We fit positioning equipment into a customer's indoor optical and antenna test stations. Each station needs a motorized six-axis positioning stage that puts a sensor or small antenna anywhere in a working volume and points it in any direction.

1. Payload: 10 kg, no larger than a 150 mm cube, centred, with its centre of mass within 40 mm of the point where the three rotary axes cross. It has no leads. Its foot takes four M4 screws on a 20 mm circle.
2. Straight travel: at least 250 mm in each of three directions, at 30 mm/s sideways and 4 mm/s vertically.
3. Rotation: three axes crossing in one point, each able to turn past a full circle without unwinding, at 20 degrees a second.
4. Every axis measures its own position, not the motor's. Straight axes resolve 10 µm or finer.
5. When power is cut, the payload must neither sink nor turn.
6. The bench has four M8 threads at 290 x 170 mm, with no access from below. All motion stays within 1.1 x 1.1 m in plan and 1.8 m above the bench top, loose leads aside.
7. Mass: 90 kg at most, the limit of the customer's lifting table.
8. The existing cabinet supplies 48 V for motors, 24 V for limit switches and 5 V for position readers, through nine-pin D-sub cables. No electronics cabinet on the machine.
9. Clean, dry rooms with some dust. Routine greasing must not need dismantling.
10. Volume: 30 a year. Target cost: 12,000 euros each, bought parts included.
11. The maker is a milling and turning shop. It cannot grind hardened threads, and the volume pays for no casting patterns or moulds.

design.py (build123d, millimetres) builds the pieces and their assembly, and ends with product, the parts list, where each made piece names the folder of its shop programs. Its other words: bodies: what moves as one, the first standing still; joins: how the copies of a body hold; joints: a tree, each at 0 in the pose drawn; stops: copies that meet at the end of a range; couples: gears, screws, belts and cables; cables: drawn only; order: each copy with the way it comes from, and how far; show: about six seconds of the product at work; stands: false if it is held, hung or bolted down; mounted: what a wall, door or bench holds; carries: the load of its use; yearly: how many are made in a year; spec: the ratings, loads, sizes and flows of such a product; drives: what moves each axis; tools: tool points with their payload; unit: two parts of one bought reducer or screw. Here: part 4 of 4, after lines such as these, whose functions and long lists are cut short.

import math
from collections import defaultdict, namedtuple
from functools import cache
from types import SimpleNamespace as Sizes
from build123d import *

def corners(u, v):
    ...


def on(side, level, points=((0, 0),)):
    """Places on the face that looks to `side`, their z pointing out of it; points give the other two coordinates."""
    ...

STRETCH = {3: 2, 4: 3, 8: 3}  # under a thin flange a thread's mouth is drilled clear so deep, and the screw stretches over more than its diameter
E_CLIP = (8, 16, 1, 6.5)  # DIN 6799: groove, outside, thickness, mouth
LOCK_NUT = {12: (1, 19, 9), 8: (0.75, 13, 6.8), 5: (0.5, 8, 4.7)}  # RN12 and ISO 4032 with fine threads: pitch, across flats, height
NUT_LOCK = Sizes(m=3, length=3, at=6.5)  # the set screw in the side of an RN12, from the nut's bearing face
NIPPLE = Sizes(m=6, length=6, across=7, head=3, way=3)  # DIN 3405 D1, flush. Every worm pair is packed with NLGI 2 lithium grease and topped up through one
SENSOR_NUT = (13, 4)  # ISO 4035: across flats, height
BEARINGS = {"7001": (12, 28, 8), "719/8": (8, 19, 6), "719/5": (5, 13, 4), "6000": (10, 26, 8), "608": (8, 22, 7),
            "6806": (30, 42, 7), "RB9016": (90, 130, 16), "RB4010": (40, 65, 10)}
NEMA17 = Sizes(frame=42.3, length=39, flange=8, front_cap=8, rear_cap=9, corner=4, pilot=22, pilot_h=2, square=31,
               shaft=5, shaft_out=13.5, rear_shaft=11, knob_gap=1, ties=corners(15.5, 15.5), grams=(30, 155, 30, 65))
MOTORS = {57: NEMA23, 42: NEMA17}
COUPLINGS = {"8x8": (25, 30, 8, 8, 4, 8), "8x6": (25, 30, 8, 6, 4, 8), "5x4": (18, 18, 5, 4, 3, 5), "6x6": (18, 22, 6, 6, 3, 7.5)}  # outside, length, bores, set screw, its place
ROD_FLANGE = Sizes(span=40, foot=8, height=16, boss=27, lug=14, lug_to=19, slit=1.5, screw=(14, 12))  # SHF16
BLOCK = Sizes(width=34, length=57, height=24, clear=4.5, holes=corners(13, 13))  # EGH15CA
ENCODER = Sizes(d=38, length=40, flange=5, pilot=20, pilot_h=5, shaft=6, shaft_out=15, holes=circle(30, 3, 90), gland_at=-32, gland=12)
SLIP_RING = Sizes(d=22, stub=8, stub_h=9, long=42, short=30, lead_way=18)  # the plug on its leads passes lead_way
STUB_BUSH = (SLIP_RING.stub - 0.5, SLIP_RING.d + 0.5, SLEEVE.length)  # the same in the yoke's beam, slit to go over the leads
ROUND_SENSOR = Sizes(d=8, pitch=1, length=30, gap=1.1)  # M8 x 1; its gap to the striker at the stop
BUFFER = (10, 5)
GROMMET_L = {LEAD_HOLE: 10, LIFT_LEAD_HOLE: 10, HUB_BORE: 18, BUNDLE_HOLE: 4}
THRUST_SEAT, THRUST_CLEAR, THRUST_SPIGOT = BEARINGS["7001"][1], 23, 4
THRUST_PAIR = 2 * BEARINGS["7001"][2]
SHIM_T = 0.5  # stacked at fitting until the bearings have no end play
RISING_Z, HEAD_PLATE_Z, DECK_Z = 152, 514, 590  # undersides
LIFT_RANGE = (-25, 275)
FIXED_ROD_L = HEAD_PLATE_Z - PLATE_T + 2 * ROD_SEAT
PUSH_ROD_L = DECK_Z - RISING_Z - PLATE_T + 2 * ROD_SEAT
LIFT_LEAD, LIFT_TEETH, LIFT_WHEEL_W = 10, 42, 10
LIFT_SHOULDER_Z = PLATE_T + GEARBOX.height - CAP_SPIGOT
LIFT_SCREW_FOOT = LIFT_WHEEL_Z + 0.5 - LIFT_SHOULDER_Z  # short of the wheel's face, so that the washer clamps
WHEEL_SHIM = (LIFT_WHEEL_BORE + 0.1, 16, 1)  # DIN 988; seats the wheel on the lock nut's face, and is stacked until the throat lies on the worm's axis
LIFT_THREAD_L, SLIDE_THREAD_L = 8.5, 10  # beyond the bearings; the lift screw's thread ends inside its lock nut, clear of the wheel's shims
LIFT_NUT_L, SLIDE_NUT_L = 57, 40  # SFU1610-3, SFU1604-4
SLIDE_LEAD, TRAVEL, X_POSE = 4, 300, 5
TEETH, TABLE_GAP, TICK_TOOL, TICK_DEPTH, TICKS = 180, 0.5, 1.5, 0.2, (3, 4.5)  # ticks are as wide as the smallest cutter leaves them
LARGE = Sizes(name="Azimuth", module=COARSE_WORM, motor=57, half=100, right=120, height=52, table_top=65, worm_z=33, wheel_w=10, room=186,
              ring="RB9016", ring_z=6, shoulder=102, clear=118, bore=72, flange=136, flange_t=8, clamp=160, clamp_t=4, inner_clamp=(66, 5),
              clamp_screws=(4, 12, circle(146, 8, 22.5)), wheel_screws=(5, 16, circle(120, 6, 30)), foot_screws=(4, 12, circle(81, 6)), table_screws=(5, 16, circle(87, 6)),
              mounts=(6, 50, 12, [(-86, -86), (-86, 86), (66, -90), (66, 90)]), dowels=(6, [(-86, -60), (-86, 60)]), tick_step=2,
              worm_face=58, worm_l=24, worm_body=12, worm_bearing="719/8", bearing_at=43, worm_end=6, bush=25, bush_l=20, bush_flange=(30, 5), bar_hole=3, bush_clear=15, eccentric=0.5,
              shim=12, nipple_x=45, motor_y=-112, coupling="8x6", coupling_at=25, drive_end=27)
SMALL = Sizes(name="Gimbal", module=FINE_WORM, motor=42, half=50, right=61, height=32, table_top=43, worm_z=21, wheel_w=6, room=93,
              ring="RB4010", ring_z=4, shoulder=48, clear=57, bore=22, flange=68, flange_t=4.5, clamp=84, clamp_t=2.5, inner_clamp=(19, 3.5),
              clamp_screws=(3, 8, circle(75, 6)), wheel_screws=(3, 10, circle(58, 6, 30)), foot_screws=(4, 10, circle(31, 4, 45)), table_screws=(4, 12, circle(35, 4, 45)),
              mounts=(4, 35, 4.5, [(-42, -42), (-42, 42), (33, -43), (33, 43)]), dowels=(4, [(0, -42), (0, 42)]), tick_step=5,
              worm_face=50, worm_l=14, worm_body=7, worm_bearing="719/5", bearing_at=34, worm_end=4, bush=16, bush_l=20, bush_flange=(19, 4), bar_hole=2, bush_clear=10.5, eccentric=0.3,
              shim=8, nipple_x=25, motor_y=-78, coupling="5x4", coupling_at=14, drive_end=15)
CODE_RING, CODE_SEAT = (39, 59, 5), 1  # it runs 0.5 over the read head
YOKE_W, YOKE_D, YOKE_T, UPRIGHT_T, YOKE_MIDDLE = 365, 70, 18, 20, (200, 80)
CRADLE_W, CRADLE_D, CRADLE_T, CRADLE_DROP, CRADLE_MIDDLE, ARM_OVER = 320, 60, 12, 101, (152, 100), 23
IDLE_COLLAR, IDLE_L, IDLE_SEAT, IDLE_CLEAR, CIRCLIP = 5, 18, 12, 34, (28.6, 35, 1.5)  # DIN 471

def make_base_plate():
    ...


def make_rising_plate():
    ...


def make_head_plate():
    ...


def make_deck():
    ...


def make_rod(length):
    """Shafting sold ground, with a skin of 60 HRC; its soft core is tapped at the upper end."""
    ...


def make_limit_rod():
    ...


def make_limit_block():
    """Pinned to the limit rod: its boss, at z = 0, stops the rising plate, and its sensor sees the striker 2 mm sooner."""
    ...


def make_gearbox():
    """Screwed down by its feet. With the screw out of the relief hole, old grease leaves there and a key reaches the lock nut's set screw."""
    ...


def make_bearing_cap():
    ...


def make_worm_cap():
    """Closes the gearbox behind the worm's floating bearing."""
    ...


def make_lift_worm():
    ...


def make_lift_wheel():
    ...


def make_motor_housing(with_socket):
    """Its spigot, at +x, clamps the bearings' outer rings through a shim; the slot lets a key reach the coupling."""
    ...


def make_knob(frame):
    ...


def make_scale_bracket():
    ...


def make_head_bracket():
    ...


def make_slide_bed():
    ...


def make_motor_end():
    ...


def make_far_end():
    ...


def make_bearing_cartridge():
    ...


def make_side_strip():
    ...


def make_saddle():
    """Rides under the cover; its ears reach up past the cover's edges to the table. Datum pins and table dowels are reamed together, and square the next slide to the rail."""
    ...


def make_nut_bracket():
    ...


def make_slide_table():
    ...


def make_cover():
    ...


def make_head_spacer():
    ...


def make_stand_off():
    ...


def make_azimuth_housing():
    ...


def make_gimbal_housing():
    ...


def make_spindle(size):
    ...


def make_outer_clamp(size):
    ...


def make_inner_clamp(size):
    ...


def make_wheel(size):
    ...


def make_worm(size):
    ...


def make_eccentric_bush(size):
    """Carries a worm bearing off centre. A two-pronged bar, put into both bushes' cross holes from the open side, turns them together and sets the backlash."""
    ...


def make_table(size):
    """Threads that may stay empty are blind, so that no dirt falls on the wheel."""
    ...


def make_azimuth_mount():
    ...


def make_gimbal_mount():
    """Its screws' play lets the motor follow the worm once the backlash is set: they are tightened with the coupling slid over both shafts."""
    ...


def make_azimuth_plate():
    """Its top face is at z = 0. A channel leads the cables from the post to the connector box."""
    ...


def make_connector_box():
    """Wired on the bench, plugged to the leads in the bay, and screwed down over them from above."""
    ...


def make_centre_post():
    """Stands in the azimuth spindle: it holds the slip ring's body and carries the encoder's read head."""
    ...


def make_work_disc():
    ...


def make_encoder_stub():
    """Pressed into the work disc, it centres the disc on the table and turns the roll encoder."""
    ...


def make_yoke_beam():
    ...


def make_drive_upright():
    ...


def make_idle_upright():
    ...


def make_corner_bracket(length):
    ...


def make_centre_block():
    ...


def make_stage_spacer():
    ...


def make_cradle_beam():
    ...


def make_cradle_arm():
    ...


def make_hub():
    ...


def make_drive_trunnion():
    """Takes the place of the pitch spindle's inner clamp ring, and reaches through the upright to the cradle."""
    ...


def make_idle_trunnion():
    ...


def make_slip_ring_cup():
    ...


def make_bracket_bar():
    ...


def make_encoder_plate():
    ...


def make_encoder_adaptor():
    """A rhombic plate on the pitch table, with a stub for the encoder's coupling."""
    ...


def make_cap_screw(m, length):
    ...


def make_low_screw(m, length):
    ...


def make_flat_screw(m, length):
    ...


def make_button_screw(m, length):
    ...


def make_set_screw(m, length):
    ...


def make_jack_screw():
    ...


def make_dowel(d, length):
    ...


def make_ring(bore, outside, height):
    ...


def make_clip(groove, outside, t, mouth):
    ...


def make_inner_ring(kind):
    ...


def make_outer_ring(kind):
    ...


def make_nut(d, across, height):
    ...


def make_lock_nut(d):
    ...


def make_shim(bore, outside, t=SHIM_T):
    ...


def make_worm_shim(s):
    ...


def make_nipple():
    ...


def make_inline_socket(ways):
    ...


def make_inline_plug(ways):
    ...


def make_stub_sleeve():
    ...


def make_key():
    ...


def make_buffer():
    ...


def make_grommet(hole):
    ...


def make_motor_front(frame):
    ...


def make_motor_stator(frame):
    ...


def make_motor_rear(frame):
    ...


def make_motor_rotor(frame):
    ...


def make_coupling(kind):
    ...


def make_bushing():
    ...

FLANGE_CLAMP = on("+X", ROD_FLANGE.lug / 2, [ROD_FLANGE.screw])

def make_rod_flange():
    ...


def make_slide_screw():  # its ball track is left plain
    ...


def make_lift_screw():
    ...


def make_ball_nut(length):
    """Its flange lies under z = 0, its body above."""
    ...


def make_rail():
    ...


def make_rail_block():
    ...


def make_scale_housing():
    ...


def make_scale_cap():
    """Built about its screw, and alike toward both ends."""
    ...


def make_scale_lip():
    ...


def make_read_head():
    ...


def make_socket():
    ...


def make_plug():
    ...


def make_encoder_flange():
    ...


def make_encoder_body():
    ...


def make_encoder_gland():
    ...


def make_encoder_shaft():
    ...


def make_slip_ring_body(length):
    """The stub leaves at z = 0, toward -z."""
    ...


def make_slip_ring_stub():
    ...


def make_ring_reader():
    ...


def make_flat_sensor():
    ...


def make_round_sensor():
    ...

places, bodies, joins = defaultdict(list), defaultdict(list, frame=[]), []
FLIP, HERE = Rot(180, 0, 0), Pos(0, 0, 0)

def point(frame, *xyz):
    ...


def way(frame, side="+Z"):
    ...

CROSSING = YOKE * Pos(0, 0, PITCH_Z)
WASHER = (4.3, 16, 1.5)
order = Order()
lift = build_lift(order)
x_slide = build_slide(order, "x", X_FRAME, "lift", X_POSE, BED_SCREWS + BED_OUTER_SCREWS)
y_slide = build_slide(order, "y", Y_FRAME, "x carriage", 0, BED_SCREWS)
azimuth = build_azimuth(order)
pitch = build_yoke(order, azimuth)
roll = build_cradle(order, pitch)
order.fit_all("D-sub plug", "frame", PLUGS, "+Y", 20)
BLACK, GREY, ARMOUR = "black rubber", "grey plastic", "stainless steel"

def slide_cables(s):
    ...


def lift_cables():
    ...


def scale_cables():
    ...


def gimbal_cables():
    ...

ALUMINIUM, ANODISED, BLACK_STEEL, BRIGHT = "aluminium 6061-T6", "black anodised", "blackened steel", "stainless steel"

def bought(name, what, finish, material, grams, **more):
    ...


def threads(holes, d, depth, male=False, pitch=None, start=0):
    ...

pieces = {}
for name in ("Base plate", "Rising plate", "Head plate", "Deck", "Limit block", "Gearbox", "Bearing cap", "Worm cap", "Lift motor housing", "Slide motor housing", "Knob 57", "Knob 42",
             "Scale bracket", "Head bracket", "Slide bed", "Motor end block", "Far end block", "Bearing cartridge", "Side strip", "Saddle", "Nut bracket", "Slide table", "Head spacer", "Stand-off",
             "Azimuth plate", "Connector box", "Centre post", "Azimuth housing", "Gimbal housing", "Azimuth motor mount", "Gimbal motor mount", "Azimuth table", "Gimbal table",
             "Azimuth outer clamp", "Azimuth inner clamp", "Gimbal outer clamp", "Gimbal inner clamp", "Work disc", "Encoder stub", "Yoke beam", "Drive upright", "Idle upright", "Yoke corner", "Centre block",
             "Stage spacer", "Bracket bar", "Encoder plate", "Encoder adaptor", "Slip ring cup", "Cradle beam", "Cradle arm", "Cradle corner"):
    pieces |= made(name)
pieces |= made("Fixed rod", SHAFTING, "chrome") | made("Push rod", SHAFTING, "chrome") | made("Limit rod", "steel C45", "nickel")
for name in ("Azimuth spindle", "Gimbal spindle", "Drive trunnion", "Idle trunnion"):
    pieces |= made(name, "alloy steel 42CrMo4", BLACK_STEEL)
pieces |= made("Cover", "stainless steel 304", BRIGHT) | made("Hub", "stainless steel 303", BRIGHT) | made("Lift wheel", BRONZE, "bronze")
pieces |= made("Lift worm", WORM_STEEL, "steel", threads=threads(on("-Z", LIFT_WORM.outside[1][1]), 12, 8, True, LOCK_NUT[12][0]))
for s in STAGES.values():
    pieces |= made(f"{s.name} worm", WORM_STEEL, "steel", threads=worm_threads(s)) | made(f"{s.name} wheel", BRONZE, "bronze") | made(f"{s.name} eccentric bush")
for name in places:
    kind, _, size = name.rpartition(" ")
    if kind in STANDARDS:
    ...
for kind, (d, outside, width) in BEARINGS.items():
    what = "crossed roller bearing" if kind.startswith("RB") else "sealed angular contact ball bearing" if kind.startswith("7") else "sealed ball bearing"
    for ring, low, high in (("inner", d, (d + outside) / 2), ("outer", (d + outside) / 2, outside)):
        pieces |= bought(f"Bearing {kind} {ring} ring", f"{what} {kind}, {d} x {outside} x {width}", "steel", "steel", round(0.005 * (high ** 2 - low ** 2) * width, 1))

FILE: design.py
for d, (fine, across, height) in LOCK_NUT.items():
    pieces[f"Lock nut M{d}"] = {"bought": f"ISO4032 M{d}x{fine}", "finish": BLACK_STEEL}
    if d == BEARINGS["7001"][0]:
        side = threads(on("+Y", across / 2, [(0, NUT_LOCK.at)]), NUT_LOCK.m, (across - d) / 2)
        pieces |= bought(f"Lock nut M{d}", f"ball screw lock nut RN{d}, M{d} x {fine}", BLACK_STEEL, "steel", 14, threads=threads(on("+Z", height), d, height, pitch=fine) + side)
    else:
        pieces |= bought(f"Worm shim {d}", f"precision shim rings, bore {d}, stacked to {SHIM_T} in steps of 0.01", "steel", "steel", round(0.026 * d, 2))
for ways in (6, 24):
    for half in ("socket", "plug"):
        pieces |= bought(f"Lead {half} {ways}", f"wire-to-wire connector, {ways} ways, pitch 2 mm, keyed, 2 A", "black plastic", "plastic", ways / 10)
pieces["Sensor nut"] = {"bought": f"ISO4035 M{ROUND_SENSOR.d}x{ROUND_SENSOR.pitch}", "finish": "nickel"}
pieces["Button screw M8x8"]["finish"] = "zinc steel"  # plain steel, for the sensors to see
for frame, what in ((57, "stepper motor NEMA 23, 57 x 76, double shaft, 1.8 deg, 2.8 A, 1.8 N m"), (42, "stepper motor NEMA 17, 42 x 39, double shaft, 1.8 deg, 1.5 A, 0.45 N m")):
    m = MOTORS[frame]
    mounting = {"threads": threads(on("+Z", 0, corners(m.square / 2, m.square / 2)), 3, 6)} if m is NEMA17 else {}
    pieces |= bought(f"Motor {frame} front cap", what, "aluminium", "aluminium", m.grams[0], **mounting) | bought(f"Motor {frame} stator", what, "black paint", "steel", m.grams[1])
    pieces |= bought(f"Motor {frame} rear cap", what, "aluminium", "aluminium", m.grams[2]) | bought(f"Motor {frame} rotor", what, "steel", "steel", m.grams[3])
for kind, (d, length, _, _, m, at) in COUPLINGS.items():
    pieces |= bought(f"Coupling {kind}", f"beam coupling D{d} L{length}, bores {kind}", "aluminium", "aluminium", round(d * d * length / 560), threads=threads(on("+Y", d / 2, [(0, -at), (0, at)]), m, d / 2 - 3))
for name, what, grams, length, more in (("Lift", f"ball screw SFU16{LIFT_LEAD}, C5, ends machined", 690, LIFT_THREAD_L, threads(on("-Z", LIFT_SCREW_FOOT), 4, 10, start=STRETCH[4])),
                                        ("Slide", f"ball screw SFU160{SLIDE_LEAD}, C5, ends machined", 760, SLIDE_THREAD_L, [])):
    nut_thread = threads(on("-Z", -THRUST_PAIR - length), 12, length + 0.5, True, LOCK_NUT[12][0])
    pieces |= bought(f"{name} ball screw", what, "steel", "steel", grams, threads=nut_thread + more) | bought(f"{name} ball nut", what, "steel", "steel", 190)
GUIDE, GLASS_SCALE = "linear guide EGR15U, 460 long, with two blocks EGH15CA", "sealed glass linear scale, 340 mm, 5 um, 5 V TTL, with read head"
SHAFT_ENCODER, RING_ENCODER = "incremental rotary encoder 38 mm, 6 mm shaft, 5000 lines with index, 5 V", "magnetic ring encoder 59 mm with index, 5 V, code ring and read head"
for piece in (
    bought("Ball bushing", "flanged linear ball bearing LMK16UU", "steel", "steel", 104),
    bought("Rod flange", "shaft support flange SHF16", "aluminium", "aluminium", 27, threads=threads(FLANGE_CLAMP, 4, ROD_FLANGE.lug, start=(ROD_FLANGE.lug + ROD_FLANGE.slit) / 2)),
    bought("Rail", GUIDE, BLACK_STEEL, "steel", 575), bought("Rail block", GUIDE, "steel", "steel", 150, threads=threads(on("+Z", BLOCK.height, BLOCK.holes), 4, 6)),
    bought("Scale housing", GLASS_SCALE, "aluminium", "aluminium", 330), bought("Scale end cap", GLASS_SCALE, "light grey paint", "aluminium", 25),
    bought("Scale lip", GLASS_SCALE, "#d8d21e plastic", "rubber", 4), bought("Scale read head", GLASS_SCALE, "light grey paint", "aluminium", 90),
    bought("Encoder flange", SHAFT_ENCODER, "aluminium", "aluminium", 25, threads=threads(on("+Z", 0, ENCODER.holes), 3, ENCODER.flange + 1.5)), bought("Encoder body", SHAFT_ENCODER, "black paint", "aluminium", 55),
    bought("Encoder gland", SHAFT_ENCODER, "chrome", "brass", 5), bought("Encoder shaft", SHAFT_ENCODER, "steel", "steel", 10),
    bought("Code ring", RING_ENCODER, "dark grey plastic", "steel", 35), bought("Ring read head", RING_ENCODER, "black plastic", "plastic", 5),
    *[bought(f"{axis} slip ring {part}", f"capsule slip ring 22 mm, {ways} ways, 2 A", "black plastic", "plastic", grams) for axis, ways in (("Azimuth", 24), ("Pitch", 12)) for part, grams in (("body", 20), ("stub", 4))],
    bought("Flat sensor", "inductive limit sensor, top sensing, range 2.5 mm, 24 V, normally closed", "black plastic", "plastic", 3),
    bought("Round sensor", "inductive limit sensor M8 x 1, range 3 mm, 24 V, normally closed", BRIGHT, "steel", 9,
           threads=threads(on("+Z", ROUND_SENSOR.length), ROUND_SENSOR.d, ROUND_SENSOR.length, True, ROUND_SENSOR.pitch)),
    bought("D-sub socket", "D-sub DE-9 panel connector, solder cups, 5 A", "zinc steel", "steel", 6), bought("D-sub plug", "D-sub DE-9 cable plug with metal hood", "zinc steel", "zinc", 35),
    bought("Low-head screw M5x10", "low-head socket cap screw DIN 7984 M5 x 10", BLACK_STEEL, "steel", 2.6, threads=threads([HERE], 5, 10, True)),
    bought("Jack screw", "D-sub jack screw M3 x 6", "zinc steel", "steel", 1, threads=threads([HERE], 3, 6, True)),
    *[bought(f"Grommet {hole}", f"rubber cable grommet for a {hole} mm hole", BLACK, "rubber", 0.3) for hole in GROMMET_L],
    bought("Stub sleeve", "silicone rubber sleeve 7.8 x 10.2 x 7", BLACK, "rubber", 0.3), bought("Bearing shim", "bearing shims 23 x 27.9, stacked to 0.5", "steel", "steel", 0.8),
    bought("Stub bush", "slit silicone rubber cable bush 7.5 x 22.5 x 7", BLACK, "rubber", 3),
    bought("Grease nipple", "flush grease nipple DIN 3405 D1, M6, for NLGI 2 lithium grease", "zinc steel", "steel", 2, threads=threads([HERE], NIPPLE.m, NIPPLE.length, True)),
    bought("Key", "parallel key DIN 6885 A 3 x 3 x 8", "steel", "steel", 0.5), bought("Wheel washer", "large washer 4.3 x 16 x 1.5", "zinc steel", "steel", 2),
    bought("Wheel shim", "shim rings DIN 988, 10 x 16, stacked to 1", "steel", "steel", 1),
    bought("Circlip 30", "circlip DIN 471, 30 x 1.5", BLACK_STEEL, "spring steel", 3, flexible=True), {"Buffer": {"bought": f"FOOT {BUFFER[0]}x{BUFFER[1]}"}},
):
    pieces |= piece


def hinge(name, body, moves, frame, **more):
    return {"name": name, "type": "hinge", "on": body, "moves": moves, "at": point(frame, 0, 0, 0), "axis": way(frame), **more}


slides, stages = (x_slide, y_slide), (azimuth, pitch, roll)
slide_range = {s.name: (-TRAVEL / 2 - s.pose, TRAVEL / 2 - s.pose) for s in slides}

if __name__ == "__main__":
    assembly = Compound(children=[
        *[at * make_base_plate() for at in places["Base plate"]],  # Base plate
        *[at * make_rod(FIXED_ROD_L) for at in places["Fixed rod"]],  # Fixed rod
        *[at * make_limit_rod() for at in places["Limit rod"]],  # Limit rod
        *[at * make_limit_block() for at in places["Limit block"]],  # Limit block
        *[at * make_rising_plate() for at in places["Rising plate"]],  # Rising plate
        *[at * make_gearbox() for at in places["Gearbox"]],  # Gearbox
        *[at * make_bearing_cap() for at in places["Bearing cap"]],  # Bearing cap
        *[at * make_lift_wheel() for at in places["Lift wheel"]],  # Lift wheel
        *[at * make_lift_worm() for at in places["Lift worm"]],  # Lift worm
        *[at * make_worm_cap() for at in places["Worm cap"]],  # Worm cap
        *[at * make_motor_housing(True) for at in places["Lift motor housing"]],  # Lift motor housing
        *[at * make_knob(57) for at in places["Knob 57"]],  # Knob 57
        *[at * make_rod(PUSH_ROD_L) for at in places["Push rod"]],  # Push rod
        *[at * make_head_plate() for at in places["Head plate"]],  # Head plate
        *[at * make_deck() for at in places["Deck"]],  # Deck
        *[at * make_scale_bracket() for at in places["Scale bracket"]],  # Scale bracket
        *[at * make_head_bracket() for at in places["Head bracket"]],  # Head bracket
        *[at * make_slide_bed() for at in places["Slide bed"]],  # Slide bed
        *[at * make_motor_end() for at in places["Motor end block"]],  # Motor end block
        *[at * make_nut_bracket() for at in places["Nut bracket"]],  # Nut bracket
        *[at * make_motor_housing(False) for at in places["Slide motor housing"]],  # Slide motor housing
        *[at * make_far_end() for at in places["Far end block"]],  # Far end block
        *[at * make_bearing_cartridge() for at in places["Bearing cartridge"]],  # Bearing cartridge
        *[at * make_side_strip() for at in places["Side strip"]],  # Side strip
        *[at * make_saddle() for at in places["Saddle"]],  # Saddle
        *[at * make_cover() for at in places["Cover"]],  # Cover
        *[at * make_slide_table() for at in places["Slide table"]],  # Slide table
        *[at * make_head_spacer() for at in places["Head spacer"]],  # Head spacer
        *[at * make_stand_off() for at in places["Stand-off"]],  # Stand-off
        *[at * make_azimuth_plate() for at in places["Azimuth plate"]],  # Azimuth plate
        *[at * make_centre_post() for at in places["Centre post"]],  # Centre post
        *[at * make_connector_box() for at in places["Connector box"]],  # Connector box
        *[at * make_azimuth_housing() for at in places["Azimuth housing"]],  # Azimuth housing
        *[at * make_outer_clamp("large") for at in places["Azimuth outer clamp"]],  # Azimuth outer clamp
        *[at * make_spindle("large") for at in places["Azimuth spindle"]],  # Azimuth spindle
        *[at * make_wheel("large") for at in places["Azimuth wheel"]],  # Azimuth wheel
        *[at * make_inner_clamp("large") for at in places["Azimuth inner clamp"]],  # Azimuth inner clamp
        *[at * make_worm("large") for at in places["Azimuth worm"]],  # Azimuth worm
        *[at * make_eccentric_bush("large") for at in places["Azimuth eccentric bush"]],  # Azimuth eccentric bush
        *[at * make_azimuth_mount() for at in places["Azimuth motor mount"]],  # Azimuth motor mount
        *[at * make_table("large") for at in places["Azimuth table"]],  # Azimuth table
        *[at * make_yoke_beam() for at in places["Yoke beam"]],  # Yoke beam
        *[at * make_drive_upright() for at in places["Drive upright"]],  # Drive upright
        *[at * make_corner_bracket(YOKE_D) for at in places["Yoke corner"]],  # Yoke corner
        *[at * make_idle_upright() for at in places["Idle upright"]],  # Idle upright
        *[at * make_centre_block() for at in places["Centre block"]],  # Centre block
        *[at * make_stage_spacer() for at in places["Stage spacer"]],  # Stage spacer
        *[at * make_gimbal_housing() for at in places["Gimbal housing"]],  # Gimbal housing
        *[at * make_outer_clamp("small") for at in places["Gimbal outer clamp"]],  # Gimbal outer clamp
        *[at * make_spindle("small") for at in places["Gimbal spindle"]],  # Gimbal spindle
        *[at * make_wheel("small") for at in places["Gimbal wheel"]],  # Gimbal wheel
        *[at * make_drive_trunnion() for at in places["Drive trunnion"]],  # Drive trunnion
        *[at * make_worm("small") for at in places["Gimbal worm"]],  # Gimbal worm
        *[at * make_eccentric_bush("small") for at in places["Gimbal eccentric bush"]],  # Gimbal eccentric bush
        *[at * make_gimbal_mount() for at in places["Gimbal motor mount"]],  # Gimbal motor mount
        *[at * make_knob(42) for at in places["Knob 42"]],  # Knob 42
        *[at * make_table("small") for at in places["Gimbal table"]],  # Gimbal table
        *[at * make_encoder_adaptor() for at in places["Encoder adaptor"]],  # Encoder adaptor
        *[at * make_bracket_bar() for at in places["Bracket bar"]],  # Bracket bar
        *[at * make_encoder_plate() for at in places["Encoder plate"]],  # Encoder plate
        *[at * make_idle_trunnion() for at in places["Idle trunnion"]],  # Idle trunnion
        *[at * make_cradle_beam() for at in places["Cradle beam"]],  # Cradle beam
        *[at * make_cradle_arm() for at in places["Cradle arm"]],  # Cradle arm
        *[at * make_corner_bracket(CRADLE_D) for at in places["Cradle corner"]],  # Cradle corner
        *[at * make_inner_clamp("small") for at in places["Gimbal inner clamp"]],  # Gimbal inner clamp
        *[at * make_work_disc() for at in places["Work disc"]],  # Work disc
        *[at * make_encoder_stub() for at in places["Encoder stub"]],  # Encoder stub
        *[at * make_hub() for at in places["Hub"]],  # Hub
        *[at * make_slip_ring_cup() for at in places["Slip ring cup"]],  # Slip ring cup
        *[at * make_rod_flange() for at in places["Rod flange"]],  # Rod flange
        *[at * make_round_sensor() for at in places["Round sensor"]],  # Round sensor
        *[at * make_bushing() for at in places["Ball bushing"]],  # Ball bushing
        *[at * make_lift_screw() for at in places["Lift ball screw"]],  # Lift ball screw
        *[at * make_ball_nut(LIFT_NUT_L) for at in places["Lift ball nut"]],  # Lift ball nut
        *[at * make_inner_ring("7001") for at in places["Bearing 7001 inner ring"]],  # Bearing 7001 inner ring
        *[at * make_outer_ring("7001") for at in places["Bearing 7001 outer ring"]],  # Bearing 7001 outer ring
        *[at * make_lock_nut(12) for at in places["Lock nut M12"]],  # Lock nut M12
        *[at * make_shim(*WHEEL_SHIM) for at in places["Wheel shim"]],  # Wheel shim
        *[at * make_key() for at in places["Key"]],  # Key
        *[at * make_ring(*WASHER) for at in places["Wheel washer"]],  # Wheel washer
        *[at * make_inner_ring("608") for at in places["Bearing 608 inner ring"]],  # Bearing 608 inner ring
        *[at * make_outer_ring("608") for at in places["Bearing 608 outer ring"]],  # Bearing 608 outer ring
        *[at * make_shim(THRUST_CLEAR, THRUST_SEAT - 0.1) for at in places["Bearing shim"]],  # Bearing shim
        *[at * make_worm_shim(LARGE) for at in places["Worm shim 8"]],  # Worm shim 8
        *[at * make_worm_shim(SMALL) for at in places["Worm shim 5"]],  # Worm shim 5
        *[at * make_nipple() for at in places["Grease nipple"]],  # Grease nipple
        *[at * make_ring(*STUB_BUSH) for at in places["Stub bush"]],  # Stub bush
        *[at * make_inline_socket(24) for at in places["Lead socket 24"]],  # Lead socket 24
        *[at * make_inline_plug(24) for at in places["Lead plug 24"]],  # Lead plug 24
        *[at * make_inline_socket(6) for at in places["Lead socket 6"]],  # Lead socket 6
        *[at * make_inline_plug(6) for at in places["Lead plug 6"]],  # Lead plug 6
        *[at * make_grommet(8) for at in places["Grommet 8"]],  # Grommet 8
        *[at * make_coupling("8x8") for at in places["Coupling 8x8"]],  # Coupling 8x8
        *[at * make_motor_front(57) for at in places["Motor 57 front cap"]],  # Motor 57 front cap
        *[at * make_motor_stator(57) for at in places["Motor 57 stator"]],  # Motor 57 stator
        *[at * make_motor_rear(57) for at in places["Motor 57 rear cap"]],  # Motor 57 rear cap
        *[at * make_motor_rotor(57) for at in places["Motor 57 rotor"]],  # Motor 57 rotor
        *[at * make_socket() for at in places["D-sub socket"]],  # D-sub socket
        *[at * make_jack_screw() for at in places["Jack screw"]],  # Jack screw
        *[at * make_inner_ring("6000") for at in places["Bearing 6000 inner ring"]],  # Bearing 6000 inner ring
        *[at * make_outer_ring("6000") for at in places["Bearing 6000 outer ring"]],  # Bearing 6000 outer ring
        *[at * make_scale_housing() for at in places["Scale housing"]],  # Scale housing
        *[at * make_scale_cap() for at in places["Scale end cap"]],  # Scale end cap
        *[at * make_scale_lip() for at in places["Scale lip"]],  # Scale lip
        *[at * make_read_head() for at in places["Scale read head"]],  # Scale read head
        *[at * make_rail() for at in places["Rail"]],  # Rail
        *[at * make_rail_block() for at in places["Rail block"]],  # Rail block
        *[at * make_flat_sensor() for at in places["Flat sensor"]],  # Flat sensor
        *[at * make_buffer() for at in places["Buffer"]],  # Buffer
        *[at * make_slide_screw() for at in places["Slide ball screw"]],  # Slide ball screw
        *[at * make_ball_nut(SLIDE_NUT_L) for at in places["Slide ball nut"]],  # Slide ball nut
        *[at * make_grommet(6) for at in places["Grommet 6"]],  # Grommet 6
        *[at * make_ring_reader() for at in places["Ring read head"]],  # Ring read head
        *[at * make_stub_sleeve() for at in places["Stub sleeve"]],  # Stub sleeve
        *[at * make_inner_ring("RB9016") for at in places["Bearing RB9016 inner ring"]],  # Bearing RB9016 inner ring
        *[at * make_outer_ring("RB9016") for at in places["Bearing RB9016 outer ring"]],  # Bearing RB9016 outer ring
        *[at * make_inner_ring("719/8") for at in places["Bearing 719/8 inner ring"]],  # Bearing 719/8 inner ring
        *[at * make_outer_ring("719/8") for at in places["Bearing 719/8 outer ring"]],  # Bearing 719/8 outer ring
        *[at * make_coupling("8x6") for at in places["Coupling 8x6"]],  # Coupling 8x6
        *[at * make_ring(*CODE_RING) for at in places["Code ring"]],  # Code ring
        *[at * make_slip_ring_body(SLIP_RING.long) for at in places["Azimuth slip ring body"]],  # Azimuth slip ring body
        *[at * make_slip_ring_stub() for at in places["Azimuth slip ring stub"]],  # Azimuth slip ring stub
        *[at * make_grommet(11) for at in places["Grommet 11"]],  # Grommet 11
        *[at * make_inner_ring("RB4010") for at in places["Bearing RB4010 inner ring"]],  # Bearing RB4010 inner ring
        *[at * make_outer_ring("RB4010") for at in places["Bearing RB4010 outer ring"]],  # Bearing RB4010 outer ring
        *[at * make_inner_ring("719/5") for at in places["Bearing 719/5 inner ring"]],  # Bearing 719/5 inner ring
        *[at * make_outer_ring("719/5") for at in places["Bearing 719/5 outer ring"]],  # Bearing 719/5 outer ring
        *[at * make_coupling("5x4") for at in places["Coupling 5x4"]],  # Coupling 5x4
        *[at * make_motor_front(42) for at in places["Motor 42 front cap"]],  # Motor 42 front cap
        *[at * make_motor_stator(42) for at in places["Motor 42 stator"]],  # Motor 42 stator
        *[at * make_motor_rear(42) for at in places["Motor 42 rear cap"]],  # Motor 42 rear cap
        *[at * make_motor_rotor(42) for at in places["Motor 42 rotor"]],  # Motor 42 rotor
        *[at * make_encoder_flange() for at in places["Encoder flange"]],  # Encoder flange
        *[at * make_encoder_body() for at in places["Encoder body"]],  # Encoder body
        *[at * make_encoder_gland() for at in places["Encoder gland"]],  # Encoder gland
        *[at * make_encoder_shaft() for at in places["Encoder shaft"]],  # Encoder shaft
        *[at * make_coupling("6x6") for at in places["Coupling 6x6"]],  # Coupling 6x6
        *[at * make_inner_ring("6806") for at in places["Bearing 6806 inner ring"]],  # Bearing 6806 inner ring
        *[at * make_outer_ring("6806") for at in places["Bearing 6806 outer ring"]],  # Bearing 6806 outer ring
        *[at * make_clip(*CIRCLIP, 3) for at in places["Circlip 30"]],  # Circlip 30
        *[at * make_grommet(10) for at in places["Grommet 10"]],  # Grommet 10
        *[at * make_slip_ring_body(SLIP_RING.short) for at in places["Pitch slip ring body"]],  # Pitch slip ring body
        *[at * make_slip_ring_stub() for at in places["Pitch slip ring stub"]],  # Pitch slip ring stub
        *[at * make_plug() for at in places["D-sub plug"]],  # D-sub plug
        *[at * make_cap_screw(3, 20) for at in places["Bright screw M3x20"]],  # Bright screw M3x20
        *[at * make_cap_screw(4, 20) for at in places["Bright screw M4x20"]],  # Bright screw M4x20
        *[at * make_cap_screw(4, 30) for at in places["Bright screw M4x30"]],  # Bright screw M4x30
        *[at * make_cap_screw(5, 16) for at in places["Bright screw M5x16"]],  # Bright screw M5x16
        *[at * make_button_screw(3, 8) for at in places["Button screw M3x8"]],  # Button screw M3x8
        *[at * make_button_screw(8, 8) for at in places["Button screw M8x8"]],  # Button screw M8x8
        *[at * make_cap_screw(3, 8) for at in places["Cap screw M3x8"]],  # Cap screw M3x8
        *[at * make_cap_screw(3, 10) for at in places["Cap screw M3x10"]],  # Cap screw M3x10
        *[at * make_cap_screw(3, 12) for at in places["Cap screw M3x12"]],  # Cap screw M3x12
        *[at * make_cap_screw(3, 20) for at in places["Cap screw M3x20"]],  # Cap screw M3x20
        *[at * make_cap_screw(3, 40) for at in places["Cap screw M3x40"]],  # Cap screw M3x40
        *[at * make_cap_screw(4, 10) for at in places["Cap screw M4x10"]],  # Cap screw M4x10
        *[at * make_cap_screw(4, 12) for at in places["Cap screw M4x12"]],  # Cap screw M4x12
        *[at * make_cap_screw(4, 16) for at in places["Cap screw M4x16"]],  # Cap screw M4x16
        *[at * make_cap_screw(4, 20) for at in places["Cap screw M4x20"]],  # Cap screw M4x20
        *[at * make_cap_screw(4, 30) for at in places["Cap screw M4x30"]],  # Cap screw M4x30
        *[at * make_cap_screw(4, 35) for at in places["Cap screw M4x35"]],  # Cap screw M4x35
        *[at * make_cap_screw(5, 16) for at in places["Cap screw M5x16"]],  # Cap screw M5x16
        *[at * make_cap_screw(5, 20) for at in places["Cap screw M5x20"]],  # Cap screw M5x20
        *[at * make_cap_screw(6, 20) for at in places["Cap screw M6x20"]],  # Cap screw M6x20
        *[at * make_cap_screw(6, 25) for at in places["Cap screw M6x25"]],  # Cap screw M6x25
        *[at * make_cap_screw(6, 50) for at in places["Cap screw M6x50"]],  # Cap screw M6x50
        *[at * make_cap_screw(8, 20) for at in places["Cap screw M8x20"]],  # Cap screw M8x20

        *[at * make_low_screw(5, 10) for at in places["Low-head screw M5x10"]],  # Low-head screw M5x10
        *[at * make_flat_screw(3, 8) for at in places["Countersunk screw M3x8"]],  # Countersunk screw M3x8
        *[at * make_flat_screw(3, 10) for at in places["Countersunk screw M3x10"]],  # Countersunk screw M3x10
        *[at * make_flat_screw(4, 10) for at in places["Countersunk screw M4x10"]],  # Countersunk screw M4x10
        *[at * make_flat_screw(4, 12) for at in places["Countersunk screw M4x12"]],  # Countersunk screw M4x12
        *[at * make_dowel(4, 12) for at in places["Dowel 4x12"]],  # Dowel 4x12
        *[at * make_dowel(4, 16) for at in places["Dowel 4x16"]],  # Dowel 4x16
        *[at * make_dowel(4, 20) for at in places["Dowel 4x20"]],  # Dowel 4x20
        *[at * make_dowel(6, 16) for at in places["Dowel 6x16"]],  # Dowel 6x16
        *[at * make_clip(*E_CLIP) for at in places["E-clip 8"]],  # E-clip 8
        *[at * make_lock_nut(5) for at in places["Lock nut M5"]],  # Lock nut M5
        *[at * make_lock_nut(8) for at in places["Lock nut M8"]],  # Lock nut M8
        *[at * make_nut(ROUND_SENSOR.d, *SENSOR_NUT) for at in places["Sensor nut"]],  # Sensor nut
        *[at * make_set_screw(3, 4) for at in places["Set screw M3x4"]],  # Set screw M3x4
        *[at * make_set_screw(3, 6) for at in places["Set screw M3x6"]],  # Set screw M3x6
        *[at * make_set_screw(4, 8) for at in places["Set screw M4x8"]],  # Set screw M4x8
        *[at * make_set_screw(4, 12) for at in places["Set screw M4x12"]],  # Set screw M4x12
        *[at * make_set_screw(3, 3) for at in places["Brass-tipped screw M3x3"]],  # Brass-tipped screw M3x3
        *[at * make_set_screw(4, 12) for at in places["Brass-tipped screw M4x12"]],  # Brass-tipped screw M4x12
        *[at * make_set_screw(5, 8) for at in places["Brass-tipped screw M5x8"]],  # Brass-tipped screw M5x8
    ])

product = {
    "name": "Six-axis motorized positioning stage",
    "yearly": 30,
    "pieces": pieces,
    "bodies": dict(bodies),
    # Dowels are m6 in H7 and drawn at their nominal size; each pair is pressed into one piece and meets a hole and a slot in the other.
    # The worms' nuts, the set screws and the screws in turning pieces go in with threadlocker
    "joins": joins,
    "joints": [
        {"name": "lift", "type": "slide", "on": "frame", "moves": "lift", "at": [0, 0, RISING_Z], "axis": [0, 0, 1], "range": LIFT_RANGE},
        *[{"name": s.name, "type": "slide", "on": s.body, "moves": s.mover, "at": point(s.axis, 0, 0, s.pose), "axis": way(s.axis), "range": slide_range[s.name]} for s in slides],
        *[hinge(s.name, s.body, s.mover, s.frame, range=[-180, 180]) for s in stages],  # a full turn; they have no stops, and their slip rings let them turn on
        hinge("lift screw", "frame", "lift screw", Pos(0, 0, LIFT_SHOULDER_Z)),
        hinge("lift worm", "frame", "lift worm", lift.axis),
        *[hinge(s.rotor, s.body, s.rotor, s.axis) for s in slides + stages],
    ],
    "stops": [
        *[{"joint": "lift", "at": at, "between": ["Rising plate-1", stop]} for at, stop in zip(LIFT_RANGE, lift.stops)],
        *[{"joint": s.name, "at": at, "between": [s.saddle, pad]} for s in slides for at, pad in zip(slide_range[s.name], s.pads)],
    ],
    "couples": [
        {"follows": "lift screw", "drive": "lift", "ratio": -360 / LIFT_LEAD, "between": [lift.screw, lift.nut], "unit": True},
        {"follows": "lift worm", "drive": "lift screw", "ratio": -LIFT_TEETH, "between": [lift.worm, lift.wheel]},
        *[{"follows": s.rotor, "drive": s.name, "ratio": -360 / SLIDE_LEAD, "between": [s.screw, s.nut], "unit": True} for s in slides],
        *[{"follows": s.rotor, "drive": s.name, "ratio": -TEETH, "between": [s.worm, s.wheel]} for s in stages],
    ],
    # Running torque 0.35 N m (NEMA 23) and 0.3 N m (NEMA 17); greased worm pairs 32%, ball screws 90% efficient. At its 1,260 rpm, on 48 V and 0.9 A, the lift's motor gives 0.24 N m; the rated force takes 0.16.
    # Even at 23%, with the grease run thin, pitch and roll take only 0.24 N m for their rated torque and 0.34 N m for their peak, of 0.45 N m.
    # The drivers' currents set the peaks. The limit sensors end the linear travels 2 to 5 mm before their stops.
    "drives": [
        {"joint": "lift", "by": lift.motor, "rated": 1200, "peak": 2400, "speed": 5},
        *[{"joint": s.name, "by": s.motor, "rated": 400, "peak": 800, "speed": 40} for s in slides],
        *[{"joint": s.name, "by": s.motor, "rated": rated, "peak": peak, "speed": 25} for s, rated, peak in zip(stages, (20, 10, 10), (40, 14, 14))],
    ],
    "tools": [{"on": roll.disc, "at": point(CROSSING, 0, 0, 0), "payload_kg": 10}],
    "carries": [{"on": [roll.disc], "newtons": 100}],
    # Free-standing, loaded and run out, it tips on a slope of 2.5 degrees: it works only bolted down by its four M8 anchor holes. The site's bolts are left out
    "stands": False,
    "mounted": ["Base plate-1"],
    "cables": [*lift_cables(), *slide_cables(x_slide), *slide_cables(y_slide), *gimbal_cables(), *scale_cables()],
    "order": order,
    "show": [
        {"move": {"lift": 170}, "seconds": 1.2},
        {"move": {"x": 120, "y": -110}, "seconds": 1},
        {"move": {"azimuth": 60, "pitch": 50, "roll": 180}, "seconds": 1.3},
        {"move": {"x": -110, "y": 100, "azimuth": -60, "pitch": -50, "roll": -90}, "seconds": 1.6},
        {"move": {"lift": 0, "x": 0, "y": 0, "azimuth": 0, "pitch": 0, "roll": 0}, "seconds": 1.4},
    ],
    "spec": {"grams": 66000, "volts": 48},
}
